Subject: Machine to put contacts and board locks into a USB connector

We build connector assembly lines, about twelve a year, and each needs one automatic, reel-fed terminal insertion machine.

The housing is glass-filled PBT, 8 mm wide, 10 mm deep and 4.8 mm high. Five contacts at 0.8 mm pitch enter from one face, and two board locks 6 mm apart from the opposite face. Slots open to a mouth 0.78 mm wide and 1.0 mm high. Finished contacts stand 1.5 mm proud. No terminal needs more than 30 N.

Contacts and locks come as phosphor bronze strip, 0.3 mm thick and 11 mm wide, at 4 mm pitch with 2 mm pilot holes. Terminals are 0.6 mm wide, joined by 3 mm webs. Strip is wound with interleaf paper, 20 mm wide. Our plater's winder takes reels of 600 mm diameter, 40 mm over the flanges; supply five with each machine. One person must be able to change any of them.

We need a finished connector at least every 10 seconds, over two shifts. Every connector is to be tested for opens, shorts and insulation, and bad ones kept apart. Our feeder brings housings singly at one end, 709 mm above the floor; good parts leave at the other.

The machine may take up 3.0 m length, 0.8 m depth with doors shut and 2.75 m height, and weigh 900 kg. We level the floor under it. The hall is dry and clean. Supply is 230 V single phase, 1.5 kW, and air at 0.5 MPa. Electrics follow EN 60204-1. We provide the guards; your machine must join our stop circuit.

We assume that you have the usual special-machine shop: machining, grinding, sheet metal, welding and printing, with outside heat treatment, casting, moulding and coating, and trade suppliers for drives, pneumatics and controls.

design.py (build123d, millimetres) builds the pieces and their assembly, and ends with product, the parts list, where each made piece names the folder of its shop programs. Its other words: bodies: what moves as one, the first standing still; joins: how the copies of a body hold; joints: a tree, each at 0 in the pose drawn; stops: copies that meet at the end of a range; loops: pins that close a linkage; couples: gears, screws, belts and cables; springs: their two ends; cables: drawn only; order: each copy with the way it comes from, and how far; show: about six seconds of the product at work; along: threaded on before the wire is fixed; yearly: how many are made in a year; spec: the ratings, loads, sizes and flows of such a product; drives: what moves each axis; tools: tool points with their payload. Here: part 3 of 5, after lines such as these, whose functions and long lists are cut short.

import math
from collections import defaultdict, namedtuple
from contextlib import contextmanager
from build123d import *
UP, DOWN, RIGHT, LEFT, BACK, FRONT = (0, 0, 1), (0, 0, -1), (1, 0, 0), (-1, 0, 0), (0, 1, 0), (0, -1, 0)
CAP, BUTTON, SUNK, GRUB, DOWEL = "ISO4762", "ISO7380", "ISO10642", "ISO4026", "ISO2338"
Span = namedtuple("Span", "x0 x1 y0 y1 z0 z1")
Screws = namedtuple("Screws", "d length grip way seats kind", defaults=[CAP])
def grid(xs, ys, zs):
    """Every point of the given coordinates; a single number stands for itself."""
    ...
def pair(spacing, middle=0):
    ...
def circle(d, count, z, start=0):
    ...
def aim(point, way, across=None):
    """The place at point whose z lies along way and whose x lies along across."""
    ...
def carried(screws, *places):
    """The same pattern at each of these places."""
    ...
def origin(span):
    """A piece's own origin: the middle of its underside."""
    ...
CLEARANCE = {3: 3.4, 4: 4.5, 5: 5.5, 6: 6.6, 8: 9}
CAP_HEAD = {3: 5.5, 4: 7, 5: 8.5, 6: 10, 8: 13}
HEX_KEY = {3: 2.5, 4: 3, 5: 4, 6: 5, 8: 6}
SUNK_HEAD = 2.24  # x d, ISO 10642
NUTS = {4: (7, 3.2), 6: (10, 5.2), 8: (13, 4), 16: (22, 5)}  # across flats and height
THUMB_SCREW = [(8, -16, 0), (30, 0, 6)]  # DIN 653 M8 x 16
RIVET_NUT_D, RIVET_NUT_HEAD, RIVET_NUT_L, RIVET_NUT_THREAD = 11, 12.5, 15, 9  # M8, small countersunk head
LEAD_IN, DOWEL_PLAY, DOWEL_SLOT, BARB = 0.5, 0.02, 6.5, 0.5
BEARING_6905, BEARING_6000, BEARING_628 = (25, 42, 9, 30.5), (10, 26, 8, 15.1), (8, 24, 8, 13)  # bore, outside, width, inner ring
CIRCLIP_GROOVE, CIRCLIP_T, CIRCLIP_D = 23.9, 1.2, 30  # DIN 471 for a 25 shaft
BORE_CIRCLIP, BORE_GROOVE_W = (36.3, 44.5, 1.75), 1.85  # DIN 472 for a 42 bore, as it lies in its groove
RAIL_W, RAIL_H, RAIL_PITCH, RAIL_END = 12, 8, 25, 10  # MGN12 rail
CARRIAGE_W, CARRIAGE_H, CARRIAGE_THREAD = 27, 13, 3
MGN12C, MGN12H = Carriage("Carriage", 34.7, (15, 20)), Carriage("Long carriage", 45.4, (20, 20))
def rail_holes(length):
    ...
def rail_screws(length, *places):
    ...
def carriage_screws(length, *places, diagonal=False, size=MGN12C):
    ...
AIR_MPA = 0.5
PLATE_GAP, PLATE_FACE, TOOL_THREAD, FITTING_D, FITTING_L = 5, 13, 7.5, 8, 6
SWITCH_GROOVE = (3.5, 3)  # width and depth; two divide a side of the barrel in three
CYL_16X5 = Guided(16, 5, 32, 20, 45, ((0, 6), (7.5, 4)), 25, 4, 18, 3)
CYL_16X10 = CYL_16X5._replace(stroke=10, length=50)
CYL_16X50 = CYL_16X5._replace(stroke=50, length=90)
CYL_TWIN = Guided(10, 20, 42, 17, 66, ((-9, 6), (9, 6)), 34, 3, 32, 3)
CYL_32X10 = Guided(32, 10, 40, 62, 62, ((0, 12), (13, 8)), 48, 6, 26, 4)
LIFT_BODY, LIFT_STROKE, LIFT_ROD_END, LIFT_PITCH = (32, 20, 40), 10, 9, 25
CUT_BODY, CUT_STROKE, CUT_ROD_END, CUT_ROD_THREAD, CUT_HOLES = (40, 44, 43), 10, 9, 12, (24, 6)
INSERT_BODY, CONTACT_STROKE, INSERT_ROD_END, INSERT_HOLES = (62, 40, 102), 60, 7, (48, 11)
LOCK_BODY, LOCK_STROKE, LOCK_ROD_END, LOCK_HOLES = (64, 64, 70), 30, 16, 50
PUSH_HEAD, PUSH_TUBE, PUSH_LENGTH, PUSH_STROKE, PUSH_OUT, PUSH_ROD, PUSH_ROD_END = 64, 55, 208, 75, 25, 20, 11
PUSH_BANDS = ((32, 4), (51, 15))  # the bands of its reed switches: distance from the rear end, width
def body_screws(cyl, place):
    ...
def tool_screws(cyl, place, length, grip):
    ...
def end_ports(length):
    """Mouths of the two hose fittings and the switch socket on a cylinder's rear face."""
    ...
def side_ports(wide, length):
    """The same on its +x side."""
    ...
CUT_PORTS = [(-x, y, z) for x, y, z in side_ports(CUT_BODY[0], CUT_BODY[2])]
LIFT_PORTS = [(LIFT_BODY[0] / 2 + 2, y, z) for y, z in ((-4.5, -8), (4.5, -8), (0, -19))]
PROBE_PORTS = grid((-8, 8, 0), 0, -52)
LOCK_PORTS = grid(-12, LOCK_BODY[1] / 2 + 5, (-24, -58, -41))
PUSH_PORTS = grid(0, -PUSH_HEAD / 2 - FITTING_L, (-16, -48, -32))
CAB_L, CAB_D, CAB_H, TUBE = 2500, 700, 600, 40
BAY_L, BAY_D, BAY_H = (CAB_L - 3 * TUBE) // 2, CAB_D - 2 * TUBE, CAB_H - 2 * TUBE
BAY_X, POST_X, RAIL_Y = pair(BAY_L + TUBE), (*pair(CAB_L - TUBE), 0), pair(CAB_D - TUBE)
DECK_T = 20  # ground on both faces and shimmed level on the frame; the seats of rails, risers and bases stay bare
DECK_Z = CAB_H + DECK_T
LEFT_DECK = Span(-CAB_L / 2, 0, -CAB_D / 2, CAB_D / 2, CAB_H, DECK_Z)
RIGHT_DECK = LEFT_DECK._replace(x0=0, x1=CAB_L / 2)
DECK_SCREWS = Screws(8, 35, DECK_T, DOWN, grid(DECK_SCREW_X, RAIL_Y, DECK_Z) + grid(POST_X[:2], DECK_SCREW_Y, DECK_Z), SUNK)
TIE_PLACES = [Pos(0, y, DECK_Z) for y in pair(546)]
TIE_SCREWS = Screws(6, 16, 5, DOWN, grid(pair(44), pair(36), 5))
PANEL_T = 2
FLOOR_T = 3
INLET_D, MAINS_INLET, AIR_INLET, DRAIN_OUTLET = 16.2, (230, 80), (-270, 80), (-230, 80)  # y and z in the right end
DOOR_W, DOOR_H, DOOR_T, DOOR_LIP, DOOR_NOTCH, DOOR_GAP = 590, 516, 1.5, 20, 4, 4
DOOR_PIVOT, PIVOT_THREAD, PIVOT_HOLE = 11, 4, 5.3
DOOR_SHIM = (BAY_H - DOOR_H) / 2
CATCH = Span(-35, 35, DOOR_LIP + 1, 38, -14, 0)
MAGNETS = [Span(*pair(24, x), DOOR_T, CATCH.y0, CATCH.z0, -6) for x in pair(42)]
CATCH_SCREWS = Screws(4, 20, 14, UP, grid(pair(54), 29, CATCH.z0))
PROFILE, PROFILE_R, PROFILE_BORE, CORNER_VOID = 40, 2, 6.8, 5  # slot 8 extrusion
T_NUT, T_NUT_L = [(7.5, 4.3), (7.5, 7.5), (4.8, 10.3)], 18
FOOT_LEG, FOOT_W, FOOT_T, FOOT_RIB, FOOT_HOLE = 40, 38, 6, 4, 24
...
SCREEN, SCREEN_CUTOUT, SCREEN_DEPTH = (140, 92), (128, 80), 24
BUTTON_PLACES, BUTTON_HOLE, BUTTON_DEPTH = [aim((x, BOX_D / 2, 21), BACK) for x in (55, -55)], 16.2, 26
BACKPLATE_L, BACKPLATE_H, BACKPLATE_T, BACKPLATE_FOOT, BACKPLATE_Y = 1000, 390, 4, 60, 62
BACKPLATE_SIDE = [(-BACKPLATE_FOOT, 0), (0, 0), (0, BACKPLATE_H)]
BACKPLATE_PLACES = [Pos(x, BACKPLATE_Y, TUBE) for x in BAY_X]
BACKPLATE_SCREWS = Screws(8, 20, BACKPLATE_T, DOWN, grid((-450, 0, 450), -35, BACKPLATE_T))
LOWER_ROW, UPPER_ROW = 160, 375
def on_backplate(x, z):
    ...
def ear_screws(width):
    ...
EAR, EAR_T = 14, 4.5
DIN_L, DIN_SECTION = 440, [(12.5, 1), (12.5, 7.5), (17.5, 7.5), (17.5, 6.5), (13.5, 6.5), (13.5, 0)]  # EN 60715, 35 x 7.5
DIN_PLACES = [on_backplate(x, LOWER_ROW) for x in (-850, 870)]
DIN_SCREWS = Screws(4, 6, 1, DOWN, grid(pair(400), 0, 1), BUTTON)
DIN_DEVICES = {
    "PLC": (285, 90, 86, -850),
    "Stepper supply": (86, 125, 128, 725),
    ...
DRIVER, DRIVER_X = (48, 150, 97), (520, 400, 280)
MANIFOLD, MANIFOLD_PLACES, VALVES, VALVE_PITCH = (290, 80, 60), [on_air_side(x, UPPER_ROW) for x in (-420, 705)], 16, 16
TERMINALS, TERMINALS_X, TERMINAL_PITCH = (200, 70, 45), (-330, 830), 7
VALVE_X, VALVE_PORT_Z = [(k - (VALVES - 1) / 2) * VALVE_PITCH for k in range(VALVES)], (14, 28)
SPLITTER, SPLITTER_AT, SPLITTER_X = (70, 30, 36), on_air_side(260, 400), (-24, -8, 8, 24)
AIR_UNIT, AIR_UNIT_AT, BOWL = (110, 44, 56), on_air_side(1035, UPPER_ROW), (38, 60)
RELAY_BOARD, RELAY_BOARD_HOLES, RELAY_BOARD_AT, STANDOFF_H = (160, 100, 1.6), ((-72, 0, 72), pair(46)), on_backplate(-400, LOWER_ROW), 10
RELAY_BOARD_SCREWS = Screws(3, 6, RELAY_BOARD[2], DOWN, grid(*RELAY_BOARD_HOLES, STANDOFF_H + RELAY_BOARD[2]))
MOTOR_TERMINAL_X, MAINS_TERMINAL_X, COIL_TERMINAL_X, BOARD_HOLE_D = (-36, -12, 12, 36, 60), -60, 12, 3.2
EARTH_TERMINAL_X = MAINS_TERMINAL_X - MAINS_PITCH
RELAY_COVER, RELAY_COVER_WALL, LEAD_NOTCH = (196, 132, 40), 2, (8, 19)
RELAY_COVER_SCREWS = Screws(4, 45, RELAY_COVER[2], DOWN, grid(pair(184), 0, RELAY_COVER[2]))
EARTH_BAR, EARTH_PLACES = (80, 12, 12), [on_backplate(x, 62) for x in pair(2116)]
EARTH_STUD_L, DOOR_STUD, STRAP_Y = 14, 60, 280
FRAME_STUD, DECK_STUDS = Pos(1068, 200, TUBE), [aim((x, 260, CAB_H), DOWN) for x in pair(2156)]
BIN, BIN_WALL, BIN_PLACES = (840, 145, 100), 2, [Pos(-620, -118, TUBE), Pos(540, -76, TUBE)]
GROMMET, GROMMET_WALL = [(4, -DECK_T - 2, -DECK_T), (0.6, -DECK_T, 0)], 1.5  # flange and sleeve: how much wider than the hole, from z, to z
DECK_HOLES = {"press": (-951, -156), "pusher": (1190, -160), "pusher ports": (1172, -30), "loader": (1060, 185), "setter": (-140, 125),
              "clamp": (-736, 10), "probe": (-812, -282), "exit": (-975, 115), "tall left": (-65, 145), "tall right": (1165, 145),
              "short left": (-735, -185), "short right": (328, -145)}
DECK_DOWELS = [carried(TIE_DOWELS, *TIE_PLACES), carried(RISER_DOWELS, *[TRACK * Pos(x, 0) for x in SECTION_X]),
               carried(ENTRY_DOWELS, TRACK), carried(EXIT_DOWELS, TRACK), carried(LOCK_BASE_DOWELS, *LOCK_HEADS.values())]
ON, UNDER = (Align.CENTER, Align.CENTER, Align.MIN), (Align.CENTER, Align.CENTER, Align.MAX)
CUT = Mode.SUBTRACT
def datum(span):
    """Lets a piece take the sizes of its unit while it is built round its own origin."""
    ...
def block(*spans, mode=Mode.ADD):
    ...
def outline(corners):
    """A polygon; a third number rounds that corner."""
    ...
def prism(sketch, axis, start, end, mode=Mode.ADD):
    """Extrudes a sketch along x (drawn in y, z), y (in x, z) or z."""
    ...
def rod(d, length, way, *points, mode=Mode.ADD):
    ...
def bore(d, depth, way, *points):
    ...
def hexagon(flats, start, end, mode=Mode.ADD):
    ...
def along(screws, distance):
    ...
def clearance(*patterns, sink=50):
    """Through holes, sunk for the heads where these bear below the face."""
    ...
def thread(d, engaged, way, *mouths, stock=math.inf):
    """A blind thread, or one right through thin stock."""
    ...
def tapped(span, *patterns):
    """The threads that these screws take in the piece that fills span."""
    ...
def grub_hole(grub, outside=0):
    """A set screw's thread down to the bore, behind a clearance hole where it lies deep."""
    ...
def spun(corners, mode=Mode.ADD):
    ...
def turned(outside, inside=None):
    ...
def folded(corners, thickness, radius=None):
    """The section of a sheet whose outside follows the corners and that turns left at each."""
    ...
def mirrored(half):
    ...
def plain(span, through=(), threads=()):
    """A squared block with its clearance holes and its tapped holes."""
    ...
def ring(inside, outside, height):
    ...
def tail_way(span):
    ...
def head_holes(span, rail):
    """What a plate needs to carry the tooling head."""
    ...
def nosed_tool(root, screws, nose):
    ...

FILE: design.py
def make_lock_plate():
    with BuildPart() as p, datum(LOCK_PLATE):
        block(LOCK_PLATE)
        clearance(carried(SPACER_SCREWS, *SPACER_PLACES), BRACKET_SCREWS, PORTAL_SCREWS, STOP_BLOCK_SCREWS, carried(RIB_FOOT_SCREW, *RIB_PLACES))
        tapped(LOCK_PLATE, SIDE_STRIP_SCREWS)
        head_holes(LOCK_PLATE, rail_screws(LOCK_RAIL, LOCK_RAIL_AT))
        bore(HOSE_HOLE_D, TOOL_Z, DOWN, (*LOCK_HOSE_HOLE, 0))
    return p.part


def make_stop_block():
    return plain(STOP_BLOCK, threads=[STOP_BLOCK_SCREWS])


def make_side_strip():
    with BuildPart() as p, datum(SIDE_STRIP):
        block(SIDE_STRIP)
        clearance(SIDE_STRIP_SCREWS)
        bore(KEY_HOLE, TOOL_Z, UP, *carried(SPACER_SCREWS, *SPACER_PLACES).seats)
    return p.part


def make_cylinder_bracket():
    with BuildPart() as p, datum(BRACKET):
        block(BRACKET)
        bore(BRACKET_EYE, BRACKET.y1 - BRACKET.y0, FRONT, LOCK_AT.position)
        clearance(carried(RIB_SIDE_SCREW, *RIB_PLACES))
        tapped(BRACKET, BRACKET_SCREWS, LOCK_SCREWS)
    return p.part


def make_bracket_rib():
    with BuildPart() as p, datum(RIB):
        prism(outline(RIB_SIDE), "x", RIB.x0, RIB.x1)
        tapped(RIB, RIB_FOOT_SCREW, RIB_SIDE_SCREW)
    return p.part


def make_drive_plate():
    with BuildPart() as p, datum(DRIVE_PLATE):
        block(DRIVE_PLATE)
        clearance(DRIVE_SCREWS)
        bore(FLOATING_JOINT[-1][0], LOCK_AT.position.Y, FRONT, LOCK_AT.position)
    return p.part


def make_cutter_portal():
    with BuildPart() as p, datum(PORTAL):
        prism(outline(PORTAL_FACE), "y", PORTAL.y0, PORTAL.y1)
        clearance(cutter_screws(LOCK_CUT_AT))
        tapped(PORTAL, PORTAL_SCREWS, rail_screws(CUT_RAIL, LOCK_CUT_RAIL))
    return p.part


# ================================================================ Loader, setter, tester, press, ejector and gate
def post(span, screws):
    return plain(span, threads=[post_screws(span), screws])


def make_inlet_post():
    return post(INLET_POST, INLET_SCREWS)


def make_inlet_guide():
    """Housings arrive through the side opening."""
    with BuildPart() as p, datum(INLET):
        block(INLET)
        block(Span(*pair(WORK[0] + 0.2, LOAD_NEST), INLET.y0, INLET.y1, FLOOR_Z, ROOF_Z), mode=CUT)
        block(Span(LOAD_NEST, INLET.x1, *pair(2 * GROOVE, CYL_16X50.stroke), FLOOR_Z, ROOF_Z), mode=CUT)
        clearance(INLET_SCREWS)
    return p.part


def make_cylinder_post():
    return post(LOADER_POST, body_screws(CYL_16X50, LOADER_AT))


def pusher_tool(root, screws, nose):
    with BuildPart() as p, datum(root):
        block(root, nose)
        neck = p.edges().filter_by(Axis.Z).filter_by(lambda edge: abs(edge.length - (nose.z1 - nose.z0)) < 0.01).group_by(Axis.Y)[-1]
        fillet(neck, NECK_R)
        tail_way(nose)
        clearance(screws, sink=0)
    return p.part


def make_loader_pusher():
    return pusher_tool(LOADER_TOOL, tool_screws(CYL_16X50, LOADER_AT, 12, TOOL_T), LOADER_NOSE)


def make_setter_post():
    with BuildPart() as p, datum(SETTER_POST):
        block(SETTER_POST)
        block(SETTER_SEAT, mode=CUT)
        bore(SETTER_WINDOW, SETTER_POST.y1, BACK, SETTER_AT.position)
        clearance(SETTER_SCREWS)
        tapped(SETTER_POST, post_screws(SETTER_POST))
    return p.part


def make_setter_punch():
    return pusher_tool(SETTER_TOOL, tool_screws(CYL_32X10, SETTER_AT, 12, TOOL_T), SETTER_NOSE)


def make_test_column():
    return post(TEST_COLUMN, body_screws(CYL_16X10, CLAMP_AT))


def make_test_clamp():
    toes = [Span(*pair(TOE, x), *pair(TOE), TOE_Z, CLAMP_BAR.z0) for x in TEST_NESTS]
    half = [(CLAMP_BAR.x1, CLAMP.y0), (CLAMP_BAR.x1, CLAMP_BAR.y1), (CLAMP.x1, CLAMP_BAR.y1, 7), (CLAMP.x1, CLAMP.y1)]
    with BuildPart() as p, datum(CLAMP):
        prism(outline(half + [(2 * TEST_X - x, *rest) for x, *rest in half[::-1]]), "z", CLAMP.z0, CLAMP_BAR.z1)
        block(CLAMP, CLAMP_BAR, *toes)
        clearance(tool_screws(CYL_16X10, CLAMP_AT, 20, 15), sink=0)
    return p.part


def make_probe_stand():
    with BuildPart() as p, datum(PROBE_STAND):
        block(PROBE_STAND)
        block(PROBE_STAND_REBATE, mode=CUT)
        tapped(PROBE_STAND, post_screws(PROBE_STAND), rail_screws(PROBE_RAIL, PROBE_RAIL_AT))
    return p.part


def make_probe_holder():
    with BuildPart() as p, datum(PROBE_HOLDER):
        block(PROBE_HOLDER)
        block(*PROBE_SEATS, mode=CUT)
        clearance(PROBE_HOLDER_SCREWS)
        tapped(PROBE_HOLDER, carried(PROBE_SCREWS, *PROBE_PLACES))
        thread(4, 8, BACK, (PROBE_AT * Pos(0, 0, PROBE_ROD_END)).position)
    return p.part


def make_probe_post():
    return post(PROBE_POST, carried(PROBE_HOLES, PROBE_AT))


def make_tester_post():
    return post(TESTER_POST, TESTER_SCREWS)


def make_press_plate():
    return plain(PRESS_PLATE, [STEADY_SCREWS], [post_screws(PRESS_PLATE), body_screws(CYL_16X10, PRESS_AT)])


def make_press_steady():
    return plain(PRESS_STEADY, threads=[STEADY_SCREWS])


def make_press_punch():
    return nosed_tool(PRESS_TOOL, tool_screws(CYL_16X10, PRESS_AT, 20, 15), PRESS_NOSE)


def make_reject_chute():
    with BuildPart() as p, datum(REJECT_CHUTE):
        block(REJECT_CHUTE)
        block(REJECT_WAY, mode=CUT)
        tapped(REJECT_CHUTE, REJECT_SCREWS)
    return p.part


def make_ejector_post():
    return post(EJECTOR_POST, body_screws(CYL_TWIN, EJECTOR_AT))


def make_ejector_pusher():
    return pusher_tool(EJECTOR_TOOL, tool_screws(CYL_TWIN, EJECTOR_AT, 12, TOOL_T), EJECTOR_NOSE)


def make_gate_finger():
    return pusher_tool(GATE_TOOL, tool_screws(CYL_16X10, GATE_AT, 12, TOOL_T), GATE_NOSE)


# ================================================================ Operator box and control panels
def make_post_socket():
    with BuildPart() as p:
        turned(SOCKET, SOCKET_BORE)
        clearance(SOCKET_SCREWS)
        grub_hole(SOCKET_GRUB)
    return p.part


def make_panel_post():
    with BuildPart() as p:
        add(ring(POST_D - 2 * POST_WALL, POST_D, BOX_Z - 2 * POST_SEAT))
        with Locations((0, 0, -POST_SEAT)):
            bore(DOG_HOLE, POST_D / 2, FRONT, *carried(SOCKET_GRUB, *SOCKET_PLACES).seats)
    return p.part


def make_box_shell():
    with BuildPart() as p:
        prism(folded(SHELL_PLAN, PANEL_T), "z", 0, BOX_H)
        prism(outline([(BOX_D / 2, BOX_KNEE), (BOX_D / 2, BOX_H), (BOX_BROW, BOX_H)]), "x", *pair(BOX_W), CUT)
    return p.part


def make_box_console():
    with BuildPart() as p:
        prism(folded(CONSOLE_SIDE, PANEL_T), "x", *pair(BOX_W - 2 * PANEL_T))
        bore(BOX_EYE, PANEL_T, UP, (0, 0, 0))
        bore(CLEARANCE[BOX_SCREWS.d], PANEL_T, UP, *[(x, y, 0) for x, y, _ in BOX_SCREWS.seats])
        bore(BUTTON_HOLE, PANEL_T, FRONT, *[place.position for place in BUTTON_PLACES])
        with Locations(SCREEN_AT):
            Box(*SCREEN_CUTOUT, 3 * PANEL_T, mode=CUT)
    return p.part


def backplate(bay):
    patterns = [carried(DIN_SCREWS, DIN_PLACES[bay]), carried(ear_screws(EARTH_BAR[0]), EARTH_PLACES[bay])]
    patterns += [carried(ear_screws(MANIFOLD[0]), MANIFOLD_PLACES[bay]), carried(ear_screws(TERMINALS[0]), on_backplate(TERMINALS_X[bay], UPPER_ROW))]
    if bay:
        patterns += [carried(ear_screws(DRIVER[0]), *[on_backplate(x, LOWER_ROW) for x in DRIVER_X])]
        patterns += [carried(ear_screws(AIR_UNIT[0]), AIR_UNIT_AT), carried(ear_screws(SPLITTER[0]), SPLITTER_AT)]
    else:
        patterns += [carried(screws, RELAY_BOARD_AT) for screws in (RELAY_BOARD_SCREWS, RELAY_COVER_SCREWS)]
    with BuildPart() as p:
        prism(folded(BACKPLATE_SIDE, BACKPLATE_T), "x", *pair(BACKPLATE_L))
        clearance(BACKPLATE_SCREWS)
        with Locations(BACKPLATE_PLACES[bay].inverse()):
            for screws in patterns:
                bore(screws.d, RELAY_COVER_SCREWS.length, screws.way, *screws.seats)
    return p.part


def make_control_backplate():
    return backplate(0)


def make_power_backplate():
    return backplate(1)


def make_relay_board():
    with BuildPart() as p:
        Box(*RELAY_BOARD, align=ON)
        bore(BOARD_HOLE_D, RELAY_BOARD[2], UP, *grid(*RELAY_BOARD_HOLES, 0))
    return p.part


def make_relay_cover():
    """Keeps fingers off the board's mains side, and lifts off with the leads in place."""
    length, width, height = RELAY_COVER
    with BuildPart() as p:
        with BuildSketch():
            RectangleRounded(length, width, 6)
        extrude(amount=height)
        offset(amount=-RELAY_COVER_WALL, openings=p.faces().sort_by(Axis.Z)[0])
        rod(10, height, DOWN, *RELAY_COVER_SCREWS.seats)
        clearance(RELAY_COVER_SCREWS)
        with Locations(*grid((*MOTOR_TERMINAL_X, MAINS_TERMINAL_X, EARTH_TERMINAL_X), width / 2, 0), (COIL_TERMINAL_X, -width / 2, 0)):
            Box(LEAD_NOTCH[0], 3 * RELAY_COVER_WALL, LEAD_NOTCH[1], align=ON, mode=CUT)
    return p.part


# ================================================================ Bought parts
def make_screw(kind, d, length):
    r, tip = d / 2, min(0.12 * d, 0.6)
    shank = [(0, -length), (r - tip, -length), (r, tip - length)]
    with BuildPart() as p:
        if kind == CAP:
            head = CAP_HEAD[d] / 2
            spun([*shank, (r, 0), (head, 0), (head, 0.9 * d), (head - 0.09 * d, d), (0, d)])
            hexagon(HEX_KEY[d], 0.45 * d, d, CUT)
        elif kind == BUTTON:
            spun([*shank, (r, 0), (0.95 * d, 0), (0.95 * d, 0.08 * d), (0.86 * d, 0.22 * d), (0.39 * d, 0.55 * d), (0, 0.55 * d)])
            hexagon(0.62 * d, 0.22 * d, d, CUT)
        elif kind == SUNK:
            spun([*shank, (r, r - SUNK_HEAD * r), (SUNK_HEAD * r, 0), (0, 0)])
            hexagon(0.62 * d, -0.44 * d, 0, CUT)
        elif kind == GRUB:
            spun([*shank, (r, 0), (0, 0)])
            hexagon(r, -0.39 * length, 0, CUT)
        else:
            turned([(d, 0, length)])
    return p.part


def make_nut(d):
    flats, height = NUTS[d]
    with BuildPart() as p:
        hexagon(flats, 0, height)
        bore(d, height, UP, (0, 0, 0))
    return p.part


def make_rivet_nut():
    r, head, neck = RIVET_NUT_D / 2, RIVET_NUT_HEAD / 2, RIVET_NUT_THREAD - RIVET_NUT_L
    with BuildPart() as p:
        spun([(4, -RIVET_NUT_L), (r, -RIVET_NUT_L), (r, r - head), (head, 0), (4.6, 0), (4.6, neck), (4, neck)])
    return p.part


def make_dog_screw():
    with BuildPart() as p:
        turned([(DOG_POINT[0], -SOCKET_GRUB.length - DOG_POINT[1], -SOCKET_GRUB.length), (SOCKET_GRUB.d, -SOCKET_GRUB.length, 0)])
        hexagon(SOCKET_GRUB.d / 2, -3, 0, CUT)
    return p.part


def make_earth_stud():
    with BuildPart() as p:
        turned([(16, 0, 2), (12, 2, 5), (6, 5, EARTH_STUD_L)])
        hexagon(NUTS[6][0], 5, 5 + NUTS[6][1])
    return p.part


def shoulder_screw(d, length, shoulder_d, shoulder, head):
    """The shoulder bears on z = 0."""
    with BuildPart() as p:
        turned([(d, -length, 0), (shoulder_d, 0, shoulder), (head, shoulder, shoulder + d)])
        hexagon(HEX_KEY[d], shoulder + d / 2, shoulder + d, CUT)
    return p.part


def make_door_pivot():
    return shoulder_screw(PIVOT_THREAD, 6, 5, 4, 9)


def make_pawl_pivot():
    return shoulder_screw(3, 5, 4, 6, 7)


def make_lift_screw():
    return shoulder_screw(3, 5, 4, PILLAR_SCREWS.grip + LIFT_FLOAT, 7)


def make_lift_pillar():
    with BuildPart() as p:
        turned([(PILLAR_D, -PILLAR_L, 0)])
        bore(PILLAR_SCREWS.d, 12, DOWN, (0, 0, 0))
    return p.part


def make_ball_bushing():
    inside, outside, length = BUSHING
    with BuildPart() as p:
        turned([(outside, -length, 0)], [(inside, -length, 0)])
    return p.part


def make_thumb_screw():
    with BuildPart() as p:
        turned(THUMB_SCREW)
    return p.part


def make_clutch_spring():
    inside, outside, thickness = CLUTCH_SPRING
    height = CLUTCH_GAP + CLUTCH_PRESS
    with BuildPart() as p:
        spun([(outside / 2, 0), (outside / 2, thickness), (inside / 2, height), (inside / 2, height - thickness)])
    return p.part


def make_stroke_collar():
    with BuildPart() as p:
        add(ring(*STROKE_COLLAR))
        grub_hole(STROKE_GRUB)
    return p.part


def make_pilot_pin():
    r, (shank, depth) = (PILOT_D - DIE_CLEARANCE) / 2, PILOT_SHANK
    with BuildPart() as p:
        spun([(0, -PILOT_L), (r / 4, -PILOT_L), (r, PILOT_NOSE - PILOT_L), (r, -depth), (shank / 2, -depth), (shank / 2, 0), (0, 0)])
    return p.part


def make_door_washer():
    return ring(PIVOT_HOLE, 15, DOOR_SHIM)


def make_door_catch():
    with BuildPart() as p, datum(CATCH):
        block(CATCH, *MAGNETS)
        clearance(CATCH_SCREWS)
    return p.part


def make_slot_nut():
    """Lies along x under a slot's mouth at z = 0."""
    with BuildPart() as p:
        prism(outline(mirrored([(y, -depth) for y, depth in T_NUT])), "x", *pair(T_NUT_L))
        bore(8, PROFILE, DOWN, (0, 0, 0))
    return p.part


def make_foot_bracket():
    with BuildPart() as p:
        prism(outline([(0, 0), (FOOT_LEG, 0), (FOOT_LEG, FOOT_T), (FOOT_T, FOOT_LEG), (0, FOOT_LEG)]), "y", *pair(FOOT_W))
        block(Span(FOOT_T, FOOT_LEG, *pair(FOOT_W - 2 * FOOT_RIB), FOOT_T, FOOT_LEG), mode=CUT)
        clearance(FOOT_DECK_SCREW, FOOT_POST_SCREW, sink=0)
    return p.part


def raceway(bearing, play):
    """The outside of the inner ring with its row of balls."""
    inside, outside, width, land = bearing
    if bearing == BEARING_6000:
        return [(land / 2 + 4 * play, 0), (land / 2 + 4 * play, width)]
    balls, (start, end) = inside + outside - land, pair(width / 2, width / 2)
    return [(land / 2 + play, 0), (land / 2 + play, start - play), (balls / 2 + play, start - play),
            (balls / 2 + play, end + play), (land / 2 + play, end + play), (land / 2 + play, width)]


def make_inner_ring(bearing):
    with BuildPart() as p:
        spun([(bearing[0] / 2, 0), *raceway(bearing, 0), (bearing[0] / 2, bearing[2])])
    return p.part


def make_outer_ring(bearing):
    with BuildPart() as p:
        spun([(bearing[1] / 2, 0), *raceway(bearing, 0.05), (bearing[1] / 2, bearing[2])])
    return p.part


def make_circlip():
    with BuildPart() as p:
        add(ring(CIRCLIP_GROOVE, CIRCLIP_D, CIRCLIP_T))
        block(Span(-1.5, 1.5, 0, CIRCLIP_D, 0, CIRCLIP_T), mode=CUT)
    return p.part


def make_bore_circlip():
    _, outside, thickness = BORE_CIRCLIP
    with BuildPart() as p:
        add(ring(*BORE_CIRCLIP))
        block(Span(-5, 5, 0, outside, 0, thickness), mode=CUT)
    return p.part


def make_strip_coil():
    with BuildPart() as p:
        block(HOOK._replace(z0=0, z1=COIL[2]))
        block(Span(HOOK.x0 + STRIP_T, HOOK.x1 - STRIP_T, HOOK.y0, HOOK.y1 - STRIP_T, 0, COIL[2]), mode=CUT)
        add(ring(*COIL))
    return p.part


def make_connector_housing():
    width, height, depth = SLOT_MOUTH
    with BuildPart() as slot:
        for y, size in ((WORK[1] / 2, (width, height)), (WORK[1] / 2 - depth, (TERMINAL_W, SLOT_H)), (0, (TERMINAL_W, SLOT_H))):
            with BuildSketch(Plane.XZ.offset(y)):
                Rectangle(*size)
        loft(ruled=True)
        mirror(about=Plane.XZ)
    with BuildPart() as p:
        Box(*WORK, align=ON)
        chamfer(p.edges(), WORK_CHAMFER)
        with Locations(grid([k * CONTACT_PITCH for k in range(-2, 3)] + list(pair(LOCK_SPAN)), 0, SLOT_Z - FLOOR_Z)):
            add(slot.part, mode=CUT)
    return p.part


def make_gearmotor(motor):
    with BuildPart() as p:
        with BuildSketch():
            RectangleRounded(motor.frame, motor.frame, 5)
        extrude(amount=-motor.head)
        turned([(motor.frame - 1, -motor.length, -motor.head)])
        rod(HOUSING_PILOT - 0.1, 2, UP, (0, 0, 0))
        rod(12, motor.frame / 2 + 3, RIGHT, (0, 0, -motor.head - 10))
        bore(MOTOR_SHAFT[0] + 0.06, 32, DOWN, (0, 0, 2))
        clearance(gearmotor_screws(motor), sink=0)
    return p.part


def make_gearmotor_shaft():
    with BuildPart() as p:
        turned([(MOTOR_SHAFT[0], -30, MOTOR_SHAFT[1])])
        block(Span(-5, 5, -5, -MOTOR_FLAT, 10, MOTOR_SHAFT[1]), mode=CUT)
    return p.part

def make_stepper_motor():
    with BuildPart() as p:
        with BuildSketch():
            RectangleRounded(STEPPER, STEPPER, 5)
        extrude(amount=-STEPPER_L)
        with Locations((0, 0, -STEPPER_EAR)), GridLocations(STEPPER, STEPPER, 2, 2):
            Box(30, 30, STEPPER_L, align=UNDER, mode=CUT)
        rod(STEPPER_PILOT, 2, UP, (0, 0, 0))
        rod(12, STEPPER / 2 + 5, RIGHT, (0, 0, 15 - STEPPER_L))
        bore(5.5, STEPPER_EAR, DOWN, *grid(pair(STEPPER_HOLES), pair(STEPPER_HOLES), 0))
        bore(STEPPER_SHAFT[0] + 0.06, 92, DOWN, (0, 0, 2))
        bore(51, 66, DOWN, (0, 0, -14))
    return p.part


def make_stepper_rotor():
    with BuildPart() as p:
        turned([(STEPPER_SHAFT[0], -90, -79), (50, -79, -15), (STEPPER_SHAFT[0], -15, STEPPER_SHAFT[1])])
        block(Span(STEPPER_FLAT, 10, -10, 10, 8, STEPPER_SHAFT[1]), mode=CUT)
    return p.part


def make_shaft_coupling():
    with BuildPart() as p:
        turned(COUPLING, COUPLING_BORE)
        bore(COUPLING_GRUBS.d, COUPLING[0][0], RIGHT, *[(0, 0, z) for *_, z in COUPLING_GRUBS.seats])
    return p.part


def make_ball_screw():
    with BuildPart() as p:
        turned(BALL_SCREW)
        block(Span(SCREW_FLAT, 10, -10, 10, BALL_SCREW[0][1], COUPLING[-1][2]), mode=CUT)
    return p.part


def make_ball_nut():
    with BuildPart() as p:
        turned(BALL_NUT, [(BALL_SCREW[1][0] + 0.1, BALL_NUT[0][1], 0)])
        Box(BALL_NUT_FLATS, 100, 100, mode=Mode.INTERSECT)
        clearance(BALL_NUT_SCREWS, sink=0)
    return p.part


def rail_section(play=0.0):
    half = RAIL_W / 2 + play
    return outline(mirrored([(half, 0), (half, 4.5), (half - 1, 5.5), (half, 6.5), (half, RAIL_H + play)]))


def make_rail(length):
    with BuildPart() as p:
        prism(rail_section(), "x", *pair(length))
        clearance(Screws(3, 10, 3.5, DOWN, grid(rail_holes(length), 0, 3.5)))
    return p.part


def make_carriage(size):
    with BuildPart() as p:
        block(Span(*pair(size.length), *pair(CARRIAGE_W), 3, CARRIAGE_H))
        prism(rail_section(0.03), "x", *pair(size.length), CUT)
        bore(3, 4, DOWN, *grid(*map(pair, size.holes), CARRIAGE_H))
    return p.part


def barrel(size, rods, grooved=()):
    """A cylinder's block with the guides of its rods, and switch grooves in the sides named."""
    width, depth = SWITCH_GROOVE
    with BuildSketch() as section:
        RectangleRounded(size[0], size[1], min(size[:2]) / 10)
        for x, y, _ in grooved:
            with Locations(Pos(x * size[0] / 2, y * size[1] / 2) * Rot(Z=90 * x)), GridLocations(size[abs(x)] / 3, 0, 2, 1):
                Rectangle(width, 2 * depth, mode=CUT)
    prism(section.sketch, "z", -size[2], 0)
    for x, d in rods:
        bore(d + 0.06, size[2] - 8, DOWN, (x, 0, 0))


def piston_rod(d, length, end, thread_d, thread_l, nut=0):
    """A rod that is drawn in, with its threaded end and the nut on it."""
    with BuildPart() as p:
        turned([(d, 8 - length, end), (thread_d, end, end + thread_l)] if d > thread_d else [(d, 8 - length, end + thread_l)])
        if nut:
            hexagon(nut, end - thread_d / 2, end)
    return p.part


def make_guided_cylinder(cyl):
    with BuildPart() as p:
        barrel((cyl.wide, cyl.thick, cyl.length), cyl.rods, (BACK,) if cyl.wide > cyl.thick else (BACK, LEFT, RIGHT))
        if cyl in (CYL_16X5, CYL_16X10):
            rod(FITTING_D, FITTING_L + 1, LEFT, *side_ports(cyl.wide, cyl.length))
        else:
            rod(FITTING_D, FITTING_L, UP, *end_ports(cyl.length))
        if cyl.wide > cyl.thick:
            clearance(body_screws(cyl, Pos(0, 0)))
        else:
            bore(cyl.screw, 14, UP, *grid(0, pair(cyl.pitch), -cyl.length))
    return p.part


def make_guided_rod(cyl):
    with BuildPart() as p:
        block(Span(*pair(cyl.wide - 2), *pair(min(cyl.thick - 2, 24)), PLATE_GAP, PLATE_FACE))
        for x, d in cyl.rods:
            rod(d, cyl.length - 8 + PLATE_GAP, DOWN, (x, 0, PLATE_GAP))
        bore(cyl.tool_screw, TOOL_THREAD, DOWN, *grid(pair(cyl.tool_pitch), 0, PLATE_FACE))
    return p.part


def make_lift_cylinder():
    with BuildPart() as p:
        barrel(LIFT_BODY, [(0, 6)])
        rod(FITTING_D, 3, LEFT, *LIFT_PORTS)
        bore(CLEARANCE[4], LIFT_BODY[2], DOWN, *grid(pair(LIFT_PITCH), 0, 0))
    return p.part


def make_lift_rod():
    with BuildPart() as p:
        turned([(6, 8 - LIFT_BODY[2], LIFT_ROD_END)])
        bore(3, 7, DOWN, (0, 0, LIFT_ROD_END))
    return p.part


def make_cutter_cylinder():
    with BuildPart() as p:
        barrel(CUT_BODY, [(0, 12)], (BACK, FRONT, RIGHT))
        rod(FITTING_D, FITTING_L, RIGHT, *CUT_PORTS)
        bore(4, 7, BACK, *grid(pair(CUT_HOLES[0]), -CUT_BODY[1] / 2, -CUT_HOLES[1]))
    return p.part


def make_cutter_rod():
    return piston_rod(12, CUT_BODY[2], CUT_ROD_END, 8, CUT_ROD_THREAD, nut=13)


def make_contact_cylinder():
    with BuildPart() as p:
        barrel(INSERT_BODY, [(0, 12)], (BACK, LEFT, RIGHT))
        rod(FITTING_D, FITTING_L, UP, *end_ports(INSERT_BODY[2]))
        bore(CLEARANCE[6], INSERT_BODY[1], BACK, *grid(pair(INSERT_HOLES[0]), -INSERT_BODY[1] / 2, -INSERT_HOLES[1]))
    return p.part


def make_contact_rod():
    return piston_rod(12, INSERT_BODY[2], INSERT_ROD_END, 10, 14)


def rod_coupling(d, hub, thread_d, depth):
    """A floating joint whose neck lies in a fork."""
    with BuildPart() as p:
        neck = hub - FORK_PLAY, hub + FORK_T + FORK_PLAY
        turned([(d, 0, neck[0]), (14, *neck), (22, neck[1], hub + FORK_T + 4)])
        bore(thread_d, depth, UP, (0, 0, 0))
    return p.part


def make_contact_coupling():
    return rod_coupling(22, 4, 10, 16)


def make_pusher_coupling():
    return rod_coupling(28, 19, 18, 17)


def make_lock_cylinder():
    with BuildPart() as p:
        barrel(LOCK_BODY, [(0, 20)], (FRONT, LEFT, RIGHT))
        block(Span(-10, 10, LOCK_BODY[1] / 2, LOCK_BODY[1] / 2 + 10, -LOCK_BODY[2], 0))
        rod(FITTING_D, 2, RIGHT, *LOCK_PORTS)
        bore(52, 3, UP, (0, 0, -LOCK_BODY[2]))
        clearance(carried(LOCK_SCREWS, LOCK_AT.inverse()))
    return p.part


def make_lock_rod():
    return piston_rod(20, LOCK_BODY[2], LOCK_ROD_END, 14, 13, nut=22)


def make_floating_joint():
    with BuildPart() as p:
        turned(FLOATING_JOINT)
        bore(14, 16, UP, (0, 0, LOCK_ROD_END))
    return p.part


def make_probe_cylinder():
    with BuildPart() as p:
        barrel(PROBE_BODY, [(0, 4)])
        rod(6, FITTING_L, UP, *PROBE_PORTS)
        clearance(PROBE_HOLES)
    return p.part


def make_probe_rod():
    return piston_rod(4, PROBE_BODY[2], PROBE_ROD_END, 4, 8, nut=7)


def make_pusher_cylinder():
    """Its x axis points down, to the mount."""
    with BuildPart() as p:
        Box(PUSH_HEAD, PUSH_HEAD, PUSH_HEAD, align=UNDER)
        chamfer(p.edges().filter_by(Axis.Z), 2)
        turned([(PUSH_TUBE + 5, -PUSH_LENGTH, 22 - PUSH_LENGTH), (PUSH_TUBE, 22 - PUSH_LENGTH, -PUSH_HEAD)])
        with Locations((0, 0, -PUSH_LENGTH)), PolarLocations(PUSH_TUBE + LEAD_IN, 4):
            Box(PUSH_TUBE, PUSH_TUBE, PUSH_BANDS[0][0], align=ON, mode=CUT)
        for start, width in PUSH_BANDS:
            rod(PUSH_TUBE + 2, width, UP, (0, 0, start - PUSH_LENGTH))
        rod(40, 3, LEFT, (-PUSH_HEAD / 2, 0, -PUSH_HEAD / 2))
        rod(10, 9, LEFT, (-PUSH_HEAD / 2, 0, -40))
        rod(12, FITTING_L, BACK, *PUSH_PORTS)
        bore(12, 5, FRONT, (0, PUSH_HEAD / 2, -40))
        bore(PUSH_ROD + 0.06, PUSH_LENGTH - 50, DOWN, (0, 0, 0))
        with Locations(PUSH_AT.inverse()):
            bore(8, 15, UP, *along(PUSH_HEAD_SCREWS, PUSH_HEAD_SCREWS.grip))
    return p.part


def make_pusher_rod():
    return piston_rod(PUSH_ROD, PUSH_LENGTH - 42, PUSH_ROD_END, 18, 14)


def make_sensor(d, length):
    """A threaded barrel that looks along -z from the origin."""
    with BuildPart() as p:
        turned([(d, 0, length)])
    return p.part


def make_test_probe():
    with BuildPart() as p, datum(PROBE):
        block(PROBE)
        rod(*PROBE_PIN, BACK, *grid([k * CONTACT_PITCH for k in range(-2, 3)], PROBE.y1, SLOT_Z))
        clearance(PROBE_SCREWS)
    return p.part


def make_continuity_tester():
    return plain(TESTER, [TESTER_SCREWS])


def make_touch_panel():
    with BuildPart() as p:
        with BuildSketch():
            RectangleRounded(*SCREEN, 4)
        extrude(amount=4)
        block(Span(*pair(SCREEN[0] - 24), *pair(SCREEN[1] - 22), 3, 4), mode=CUT)
        Box(SCREEN_CUTOUT[0] - 0.4, SCREEN_CUTOUT[1] - 0.4, SCREEN_DEPTH, align=UNDER)
        barb = SCREEN_CUTOUT[0] / 2 + BARB
        prism(outline(mirrored([(barb, -PANEL_T), (barb - 1, -PANEL_T - 6)])), "y", *pair(20))
    return p.part


def make_button(head_d, head_h):
    with BuildPart() as p:
        turned([(16, -BUTTON_DEPTH, 0), (21, 0, 4), (14, 4, head_h - 6), (head_d, head_h - 6, head_h)])
    return p.part


def make_mains_inlet():
    with BuildPart() as p:
        turned([(16, -9, 0), (22, 0, 14)])
        bore(17, 10, DOWN, (0, 0, 14))
        rod(2.5, 8, UP, *circle(9, 3, 4))
    return p.part


def make_grommet(hole):
    with BuildPart() as p:
        turned([(hole + more, start, end) for more, start, end in GROMMET], [(hole - 2 * GROMMET_WALL, GROMMET[0][1], 0)])
    return p.part


def make_slot_grommet():
    length, width = HOSE_SLOT.x1 - HOSE_SLOT.x0, HOSE_SLOT.y1 - HOSE_SLOT.y0
    with BuildPart() as p:
        for more, start, end in (*GROMMET, (-2 * GROMMET_WALL, GROMMET[0][1], 0)):
            with BuildSketch(Plane.XY.offset(start)):
                RectangleRounded(length + more, width + more, HOSE_SLOT_R + more / 2)
            extrude(amount=end - start, mode=Mode.ADD if more > 0 else CUT)
    return p.part


def make_air_bulkhead():
    with BuildPart() as p:
        turned([(16, -9, 0), (19, 0, 14)], [(8.2, -9, 14)])
    return p.part


def make_button_nut():
    return ring(16, 20, 4)


def make_din_rail():
    with BuildPart() as p:
        prism(outline(mirrored(DIN_SECTION)), "x", *pair(DIN_L))
        clearance(DIN_SCREWS, sink=0)
    return p.part


def make_din_device(name):
    """A case with a terminal shelf above and below, hooked behind the rail's flanges."""
    width, height, depth, _ = DIN_DEVICES[name]
    side = [(17.5, 7.5), (17.5, 6.5), (16.9, 6.5), (17.5, 3), (height / 2, 3), (height / 2, depth - 22), (height / 2 - 16, depth - 22), (height / 2 - 16, depth)]
    with BuildPart() as p:
        prism(outline(mirrored(side)), "x", *pair(width))
        with Locations((0, 0, depth - 22)), GridLocations(11, height - 16, int(width // 11), 2):
            Box(6, 6, 8, mode=CUT)
        if name == "Isolator":
            block(Span(-5, 5, -20, 20, depth, depth + 16))
    return p.part


def eared(size):
    """A case on a foot with two screw ears."""
    Box(*size, align=ON)
    Box(size[0] + 2 * EAR, min(size[1], 30), EAR_T, align=ON)
    clearance(ear_screws(size[0]), sink=0)


def make_stepper_driver():
    with BuildPart() as p:
        eared(DRIVER)
        block(*[Span(DRIVER[0] / 2 - 10, DRIVER[0] / 2, *pair(DRIVER[1]), z, z + 6) for z in range(14, 90, 10)], mode=CUT)
    return p.part


def make_valve_manifold():
    with BuildPart() as p:
        eared(MANIFOLD)
        with Locations((0, 0, MANIFOLD[2])), GridLocations(VALVE_PITCH, 0, VALVES + 1, 1):
            Box(1.5, MANIFOLD[1], 40, mode=CUT)
        rod(FITTING_D, FITTING_L, BACK, *grid(VALVE_X, MANIFOLD[1] / 2, VALVE_PORT_Z))
    return p.part


def make_hose_splitter():
    with BuildPart() as p:
        eared(SPLITTER)
        rod(FITTING_D, FITTING_L, BACK, *grid(SPLITTER_X, SPLITTER[1] / 2, VALVE_PORT_Z))
    return p.part


def make_terminal_module():
    with BuildPart() as p:
        eared(TERMINALS)
        block(Span(*pair(TERMINALS[0]), -18, 18, 25, TERMINALS[2]), mode=CUT)
    return p.part


def make_earth_bar():
    with BuildPart() as p:
        eared(EARTH_BAR)
    return p.part


def make_air_service_unit():
    with BuildPart() as p:
        eared(AIR_UNIT)
        rod(*BOWL, FRONT, (0, -AIR_UNIT[1] / 2, AIR_UNIT[2] / 2))
        rod(30, 35, BACK, (0, AIR_UNIT[1] / 2, AIR_UNIT[2] / 2))
        rod(40, 16, UP, (0, 0, AIR_UNIT[2]))
    return p.part


def make_board_standoff():
    with BuildPart() as p:
        hexagon(5.5, 0, STANDOFF_H)
        rod(3, 5, DOWN, (0, 0, 0))
        bore(3, 6, DOWN, (0, 0, STANDOFF_H))
    return p.part


def make_scrap_bin():
    with BuildPart() as p:
        Box(*BIN, align=ON)
        offset(amount=-BIN_WALL, openings=p.faces().sort_by(Axis.Z)[-1])
    return p.part


# ================================================================ Where each copy goes, in the order of fitting
PLACES, BODIES = defaultdict(list), defaultdict(list, frame=[])
ORDER, JOINS, JOINTS, DRIVES, STOPS, COUPLES, SPRINGS, CABLES = ([] for _ in range(8))
FASTENERS, DOOR_STUDS, LINTELS = {}, {}, []
FASTENER_NAMES = {CAP: "Cap screw M", BUTTON: "Button screw M", SUNK: "Countersunk screw M", GRUB: "Set screw M", DOWEL: "Dowel "}
ZERO, HERE = (0, 0, 0), Pos(0, 0, 0)


def numbers(vector):
    return [round(v, 4) + 0.0 for v in Vector(vector)]


def point(place, local):
    return (place * Pos(local)).position


def heading(place, local):
    return point(place, local) - place.position


def way_in(place, way, travel, then):
    """From a piece's place outward; then lists the moves after the first."""
    out = heading(place, way)
    return {"path": [numbers(out * travel), *[numbers(heading(place, move)) for move in then]]} if then else {"from": numbers(out), "travel": travel}


class Unit:
    """A sub-assembly that stands at one or more places. Its methods take the unit's own coordinates."""

    def __init__(self, places, homes=None):
        self.places = places if isinstance(places, dict) else {"": places}
        self.homes, self.benches = homes or {}, None

    def body(self, label, name=None):
        return name if name == "frame" else f"{label} {name}".strip() if name else self.homes.get(label, "frame")

    def fit(self, name, *spots, on=None, way=UP, travel=60, then=(), mate=None):
        """Puts a piece at each spot, coming from way. mate is (name, body, spot) of the other part of a bought unit."""
        fitted, shared = {}, {}
        for label, place in self.places.items():
            steps = ORDER if self.benches is None else self.benches[label]
            for spot in spots or [HERE]:
                spot = origin(spot) if isinstance(spot, Span) else spot
                put = []
                for piece, body, shift in [(name, on, HERE)] + [mate] * bool(mate):
                    PLACES[piece].append(place * spot * shift)
                    put.append(f"{piece}-{len(PLACES[piece])}")
                    BODIES[self.body(label, body)].append(put[-1])
                fitted.setdefault(label, []).extend(put)
                step = {"put": put, **way_in(place, way, travel, then)}
                key = (id(steps), *numbers(heading(place, way)), (mate or then) and put[0])
                if key in shared:
                    shared[key]["put"] += put
                else:
                    shared[key] = step
                    steps.append(step)
        return fitted

    def screw(self, *patterns, on=None, clear=12, then=()):
        for s in patterns:
            name = f"{FASTENER_NAMES[s.kind]}{s.d}x{s.length}"
            FASTENERS[name] = f"{s.kind} {'' if s.kind == DOWEL else 'M'}{s.d}x{s.length}"
            back = -Vector(s.way)
            travel = s.length + (80 if s.grip == DECK_T and s.way == UP else clear)
            fitted = self.fit(name, *[aim(p, s.way if s.kind == DOWEL else back) for p in s.seats], on=on, way=back, travel=travel, then=then)
        return fitted

    def join(self, first, second, how):
        JOINS.extend([a, second[label][0], how] for label, copies in first.items() for a in copies)

    @contextmanager
    def bench(self, name, way=UP, travel=120, then=()):
        """What is fitted within is built aside, and then put in as one."""
        outer, self.benches = self.benches, {label: [] for label in self.places}
        yield
        for label, steps in self.benches.items():
            group = f"{label} {name}".strip()
            ORDER.append({"group": group, "steps": steps})
            (ORDER if outer is None else outer[label]).append({"put": ["@" + group], **way_in(self.places[label], way, travel, then)})
        self.benches = outer

    def joint(self, name, kind, at, span=None, on=None, moves=None, **more):
        """A joint along the z axis of at; more gives further words, by label."""
        for label, place in self.places.items():
            JOINTS.append({"name": self.body(label, name), "type": kind, "on": self.body(label, on), "moves": self.body(label, moves or name),
                           "at": numbers((place * at).position), "axis": numbers(heading(place * at, UP)),
                           **({"range": list(span)} if span else {}), **{word: value[label] for word, value in more.items()}})

    def stop(self, name, at, first, second):
        STOPS.extend({"joint": self.body(label, name), "at": at, "between": [first[label][0], second[label][0]]} for label in self.places)

    def drive(self, name, by, rated, peak, speed):
        DRIVES.extend({"joint": self.body(label, name), "by": by[label][:2], "rated": rated, "peak": peak, "speed": speed} for label in self.places)

    def air_axis(self, name, cylinder, at, bore_d, span, speed=150, count=1):
        force = round(count * AIR_MPA * math.pi * bore_d**2 / 4)
        self.joint(name, "slide", at, span)
        self.drive(name, cylinder, force, round(1.2 * force), speed)

    def guide(self, length, rails, carriages, on, rail_on=None, size=MGN12C):
        """Screws rails down and runs their carriages on from one end."""
        self.fit(f"Guide rail {length}", *rails, on=rail_on, way=heading(rails[0], UP), travel=30)
        self.screw(rail_screws(length, *rails), on=rail_on)
        way = heading(rails[0], RIGHT)
        for carriage in carriages:
            self.fit(size.name, carriage, on=on, way=way, travel=round(length / 2 + size.length - min(((carriage.position - rail.position).dot(way) for rail in rails), key=abs)))

    def guided(self, name, cyl, at, way=UP, screws=None, speed=150):
        kind = GUIDED[cyl]
        cylinder = self.fit(f"{kind} cylinder", at, way=way, mate=(f"{kind} rod", name, HERE))
        self.screw(screws or body_screws(cyl, at))
        self.air_axis(name, cylinder, at, cyl.bore, (0, cyl.stroke), speed, count=2 if cyl is CYL_TWIN else 1)


def picked(fitted, start, step=2):
    return {label: copies[start::step] for label, copies in fitted.items()}


GUIDED = {CYL_16X5: "Feed", CYL_16X10: "Short guided", CYL_16X50: "Loader", CYL_TWIN: "Twin", CYL_32X10: "Setter"}
machine, track = Unit(HERE), Unit(TRACK)
TABLES = {label: f"{label} table" for label in CONTACT_HEADS}
contact, lock, heads = Unit(CONTACT_HEADS, TABLES), Unit(LOCK_HEADS), Unit(CONTACT_HEADS | LOCK_HEADS, TABLES)


def nut_places(screws, places):
    return [place * Pos(x, y) for place in places for x, y, _ in screws.seats]


def floor_stud(bay, hand, side):
    """Where a door's earth strap ends."""
    return Pos(bay - hand * (BAY_L / 2 - DOOR_GAP - DOOR_STUD), side * STRAP_Y, TUBE)


def weld_frame():
    low, high = TUBE / 2, CAB_H - TUBE / 2
    sides = list(zip(RAIL_Y, (0, 180)))
    sills = machine.fit("Bottom beam", *[Pos(0, y, low) * Rot(Z=a) for y, a in sides])[""]
    ties = machine.fit("Bottom crossbar", *[Pos(x, 0, low) * Rot(Z=90) for x in POST_X])[""]
    floors = machine.fit("Floor panel", *[Pos(x, 0, TUBE - FLOOR_T) for x in BAY_X])[""]
    posts = machine.fit("Frame post", *[Pos(x, y, CAB_H / 2) * Rot(Y=90) for x in POST_X for y in RAIL_Y])[""]
    beams = machine.fit("Top beam", *[Pos(0, y, high) * Rot(Z=a) for y, a in sides])[""]
    bars = machine.fit("Top crossbar", *[Pos(x, 0, high) * Rot(Z=90) for x in POST_X[:2]])[""]
    welds = [(a, b) for a in ties + floors for b in sills] + [(a, b) for a in bars for b in beams]
    welds += [(upright, rails[k % 2]) for k, upright in enumerate(posts) for rails in (sills, beams)]
    for k, (name, out) in enumerate((("Left end panel", -1), ("Right end panel", 1))):
        panel = machine.fit(name, aim((out * (CAB_L / 2 - PANEL_T) - PANEL_T / 2, 0, CAB_H / 2), RIGHT, BACK), way=(out, 0, 0))[""]
        caps = machine.fit("Beam cap", *[aim((out * CAB_L / 2, y, z), (-out, 0, 0), BACK) for z in (low, high) for y in RAIL_Y], way=(out, 0, 0))[""]
        welds += [(panel[0], upright) for upright in posts[2 * k: 2 * k + 2]] + list(zip(caps, sills + beams))
    JOINS.extend([a, b, "weld"] for a, b in welds)  # MIG; the panels are stitched
    nuts = [(Pos(x, y, CAB_H), beams[y > 0] if y in RAIL_Y else bars[x > 0]) for x, y, _ in DECK_SCREWS.seats]
    nuts += [(spot, floors[spot.position.X > 0]) for spot in nut_places(BACKPLATE_SCREWS, BACKPLATE_PLACES)]
    JOINS.extend([nut, wall, "crimp"] for nut, (_, wall) in zip(machine.fit("Rivet nut", *[spot for spot, _ in nuts])[""], nuts))
    studs = [FRAME_STUD, *[floor_stud(bay, hand, side) for bay in BAY_X for hand in (1, -1) for side in (1, -1)]]
    JOINS.extend([stud, floors[spot.position.X > 0], "weld"] for stud, spot in zip(machine.fit("Earth stud", *studs)[""], studs))
    JOINS.extend([tray, floor, "rests"] for tray, floor in zip(machine.fit("Scrap bin", *BIN_PLACES, travel=600)[""], floors))


def fit_controls():
    for name, place in zip(("Control backplate", "Power backplate"), BACKPLATE_PLACES):
        machine.fit(name, place, travel=20, then=[(0, 400, 0)])
    machine.screw(carried(BACKPLATE_SCREWS, *BACKPLATE_PLACES), clear=130)
    rails = machine.fit("DIN rail", *DIN_PLACES, way=BACK)[""]
    machine.screw(carried(DIN_SCREWS, *DIN_PLACES))
    for name, (*_, x) in DIN_DEVICES.items():
        JOINS.append([machine.fit(name, on_backplate(x, LOWER_ROW), way=BACK)[""][0], rails[x > 0], "snap"])
    for name, size, spots in (
        ("Stepper driver", DRIVER, [on_backplate(x, LOWER_ROW) for x in DRIVER_X]),
        ("Valve manifold", MANIFOLD, MANIFOLD_PLACES),
        ("Hose splitter", SPLITTER, [SPLITTER_AT]),
        ("Terminal module", TERMINALS, [on_backplate(x, UPPER_ROW) for x in TERMINALS_X]),
        ("Air service unit", AIR_UNIT, [AIR_UNIT_AT]),
        ("Earth bar", EARTH_BAR, EARTH_PLACES),
    ):
        machine.fit(name, *spots, way=heading(spots[0], UP))
        machine.screw(carried(ear_screws(size[0]), *spots))
    board = Unit(RELAY_BOARD_AT)
    board.fit("Board standoff", *[Pos(x, y) for x, y, _ in RELAY_BOARD_SCREWS.seats])
    board.fit("Relay board", Pos(0, 0, STANDOFF_H))
    board.screw(RELAY_BOARD_SCREWS)
    board.fit("Relay cover")
    board.screw(RELAY_COVER_SCREWS)
    for name, (y, z) in (("Mains inlet", MAINS_INLET), ("Air bulkhead", AIR_INLET), ("Air bulkhead", DRAIN_OUTLET)):
        machine.fit(name, aim((CAB_L / 2 - PANEL_T / 2, y, z), RIGHT), way=RIGHT)
        machine.fit("Inlet nut", aim((CAB_L / 2 - 1.5 * PANEL_T, y, z), LEFT), way=LEFT)


def fit_decks():
    decks = machine.fit("Left deck", LEFT_DECK), machine.fit("Right deck", RIGHT_DECK)
    linings = {
        "Deck grommet": [*[Pos(x, y, DECK_Z) for x, y in DECK_HOLES.values()], PANEL_POST, *[head * Pos(*LOCK_HOSE_HOLE, -TOOL_Z) for head in LOCK_HEADS.values()]],
        "Lift grommet": [TRACK * Pos(x + LIFT_HOLE, LIFT_Y) for x in LIFT_X],
        "Slot grommet": [head * origin(HOSE_SLOT) * Pos(0, 0, DECK_T) for head in CONTACT_HEADS.values()],
    }
    for stud, plate in zip(DECK_STUDS, decks):
        machine.join(machine.fit("Earth stud", stud, way=DOWN), plate, "weld")
    for side, plate in enumerate(decks):
        for name, spots in linings.items():
            if here := [spot for spot in spots if (spot.position.X > 0) == side]:
                machine.join(machine.fit(name, *here, way=DOWN), plate, "snap" if name == "Slot grommet" else "press")  # an oval grommet's lip springs out under the plate
    machine.screw(DECK_SCREWS)
    for side, plate in enumerate(decks):
        here = [seat for pins in DECK_DOWELS for seat in pins.seats if (seat[0] > 0) == side]
        machine.join(machine.screw(DECK_DOWELS[0]._replace(seats=here)), plate, "press")
    machine.fit("Tie plate", *TIE_PLACES)
    machine.screw(carried(TIE_SCREWS, *TIE_PLACES))

def fit_track():
    sections = [Pos(x, 0) for x in SECTION_X]
    for x, section in zip(SECTION_X, sections):
        fitted = track.fit("Lift riser" if x in LIFT_X else "Riser", section * origin(RISER))
        if x in LIFT_X:
            track.join(track.fit("Ball bushing", section * Pos(PILLAR_X, LIFT_Y, CHANNEL.z0)), fitted, "press")
    track.screw(carried(RISER_SCREWS, *sections))
    track.fit("Entry block", ENTRY_BLOCK)
    track.fit("Exit block", EXIT_BLOCK)
    track.fit("Chute", CHUTE_AT, travel=110)
    track.screw(ENTRY_SCREWS, EXIT_SCREWS, CHUTE_SCREWS)

    lifters = track.fit("Lift cylinder", *LIFT_PLACES, mate=("Lift rod", "lift", HERE))
    track.screw(LIFT_SCREWS)
    track.air_axis("lift", lifters, LIFT_PLACES[0], 16, (0, LIFT_STROKE), count=len(LIFT_PLACES))
    with track.bench("walking beam"):
        track.fit("Lift bar", LIFT_BAR, on="lift")
        track.fit("Lift pillar", *map(Pos, along(PILLAR_SCREWS, PILLAR_SCREWS.grip)), on="lift", way=DOWN)
        track.screw(PILLAR_SCREWS, on="lift")
        track.guide(RAKE_RAIL, RAKE_RAILS, RAKE_CARRIAGES, "rake", rail_on="lift")
        track.fit("Transfer rake", RAKE, on="rake", way=FRONT)
        track.screw(RAKE_SCREWS, on="rake")
        track.fit("Drive block", DRIVE_BLOCK, on="rake", way=RIGHT)
        track.screw(DRIVE_BLOCK_SCREWS, on="rake")
    track.fit("Lift screw", *map(Pos, LIFT_BAR_SEATS), on="lift")
    with track.bench("end pusher"):
        track.fit("Pusher mount", PUSH_MOUNT)
        pusher = track.fit("Pusher cylinder", PUSH_AT, mate=("Pusher rod", "transfer", Pos(0, 0, PUSH_OUT)))
        track.screw(PUSH_HEAD_SCREWS)
        collar_at = PUSH_AT * Pos(0, 0, PUSH_OUT + PUSH_ROD_END - STROKE_COLLAR[2])
        collar = track.fit("Stroke collar", collar_at, on="transfer", way=LEFT)
        track.screw(carried(STROKE_GRUB, collar_at), on="transfer")
        track.fit("Pusher coupling", PUSH_AT * Pos(0, 0, PUSH_OUT + PUSH_ROD_END), on="transfer", way=LEFT)
    track.screw(PUSH_MOUNT_SCREWS)
    track.air_axis("transfer", pusher, PUSH_AT, 50, TRANSFER, 300)
    track.stop("transfer", TRANSFER[0], collar, pusher)
    track.joint("rake", "slide", aim(RAKE_CARRIAGES[1].position, LEFT), TRANSFER, on="lift")

    for x, section in zip(SECTION_X, sections):
        front, rear = ("High", "Low") if x > SETTER_COVER.x0 else ("Low", "High") if x > SECTION_X[-1] else ("Reject", "Reject")
        track.fit(f"{front} front wall", section * origin(FRONT_WALL))
        track.fit(f"{rear} rear wall", section * origin(REAR_WALL))
    track.fit("Connector housing", Pos(NESTS[1], 0, FLOOR_Z), on="housing")
    track.joint("housing", "slide", aim((NESTS[1], 0, FLOOR_Z), LEFT), (NESTS[1] + WORK[0] / 2 - ENTRY_BLOCK.x1, NESTS[1] - EXIT_BLOCK.x0), comes_out={"": True})
    for name, span in (("Entry", ENTRY_COVER), ("Contact", CONTACT_COVER), ("Setter", SETTER_COVER), ("Lock", LOCK_COVER)):
        track.fit(f"{name} cover", span)
    for side, run in ((-1, sections[:6]), (1, sections[6:])):
        track.screw(carried(HIGH_SCREWS[side], *run), carried(LOW_SCREWS[-side], *run))
    track.screw(COVER_END_SCREWS)


def fit_cutter(unit, name, ram, rail, carriage, cylinder_at):
    out = heading(rail, UP)
    unit.guide(CUT_RAIL, [rail], [carriage], "cutter")
    unit.fit(name, ram, on="cutter", way=out)
    unit.screw(carriage_screws(16, carriage), on="cutter")
    with unit.bench("punch", way=LEFT, travel=60):
        punch = unit.fit("Shear punch", PUNCH, on="cutter")
        unit.join(unit.fit("Pilot pin", Pos(*PILOT_XY, PUNCH.z1), on="cutter"), punch, "press")
    unit.screw(PUNCH_SCREWS, on="cutter")
    cylinder = unit.fit("Cutter cylinder", cylinder_at, mate=("Cutter rod", "cutter", HERE))
    unit.screw(cutter_screws(cylinder_at))
    unit.air_axis("cutter", cylinder, cylinder_at, 32, (0, CUT_STROKE))


def fit_inserter(unit, length, rail, name, drive, stop=None):
    unit.fit("Scrap tube", Pos(SCRAP_AT), way=DOWN, travel=SCRAP_L)
    unit.screw(SCRAP_GRUB)
    unit.guide(length, [rail], [SLIDE_CARRIAGE], "inserter", size=MGN12H)
    unit.fit("Inserter slide", SLIDE, on="inserter")
    unit.screw(SLIDE_SCREWS, on="inserter")
    if stop:
        unit.fit("Nut M4", aim((SLIDE_X, SLIDE.y0, stop.seats[0][2]), FRONT), on="inserter", way=FRONT)
        unit.stop("inserter", LOCK_STROKE, unit.screw(stop, on="inserter"), unit.fit("Stop block", STOP_BLOCK))
        unit.screw(STOP_BLOCK_SCREWS)
    unit.fit(name, drive, on="inserter", way=BACK)
    unit.screw(DRIVE_SCREWS, on="inserter")
    with unit.bench("jaw", way=LEFT, travel=60):
        unit.fit("Inserter jaw", JAW, on="inserter")
        unit.fit("Jaw clamp", JAW_CLAMP, on="inserter")
        unit.screw(CLAMP_SCREWS, on="inserter")
    unit.screw(JAW_SCREWS, on="inserter")
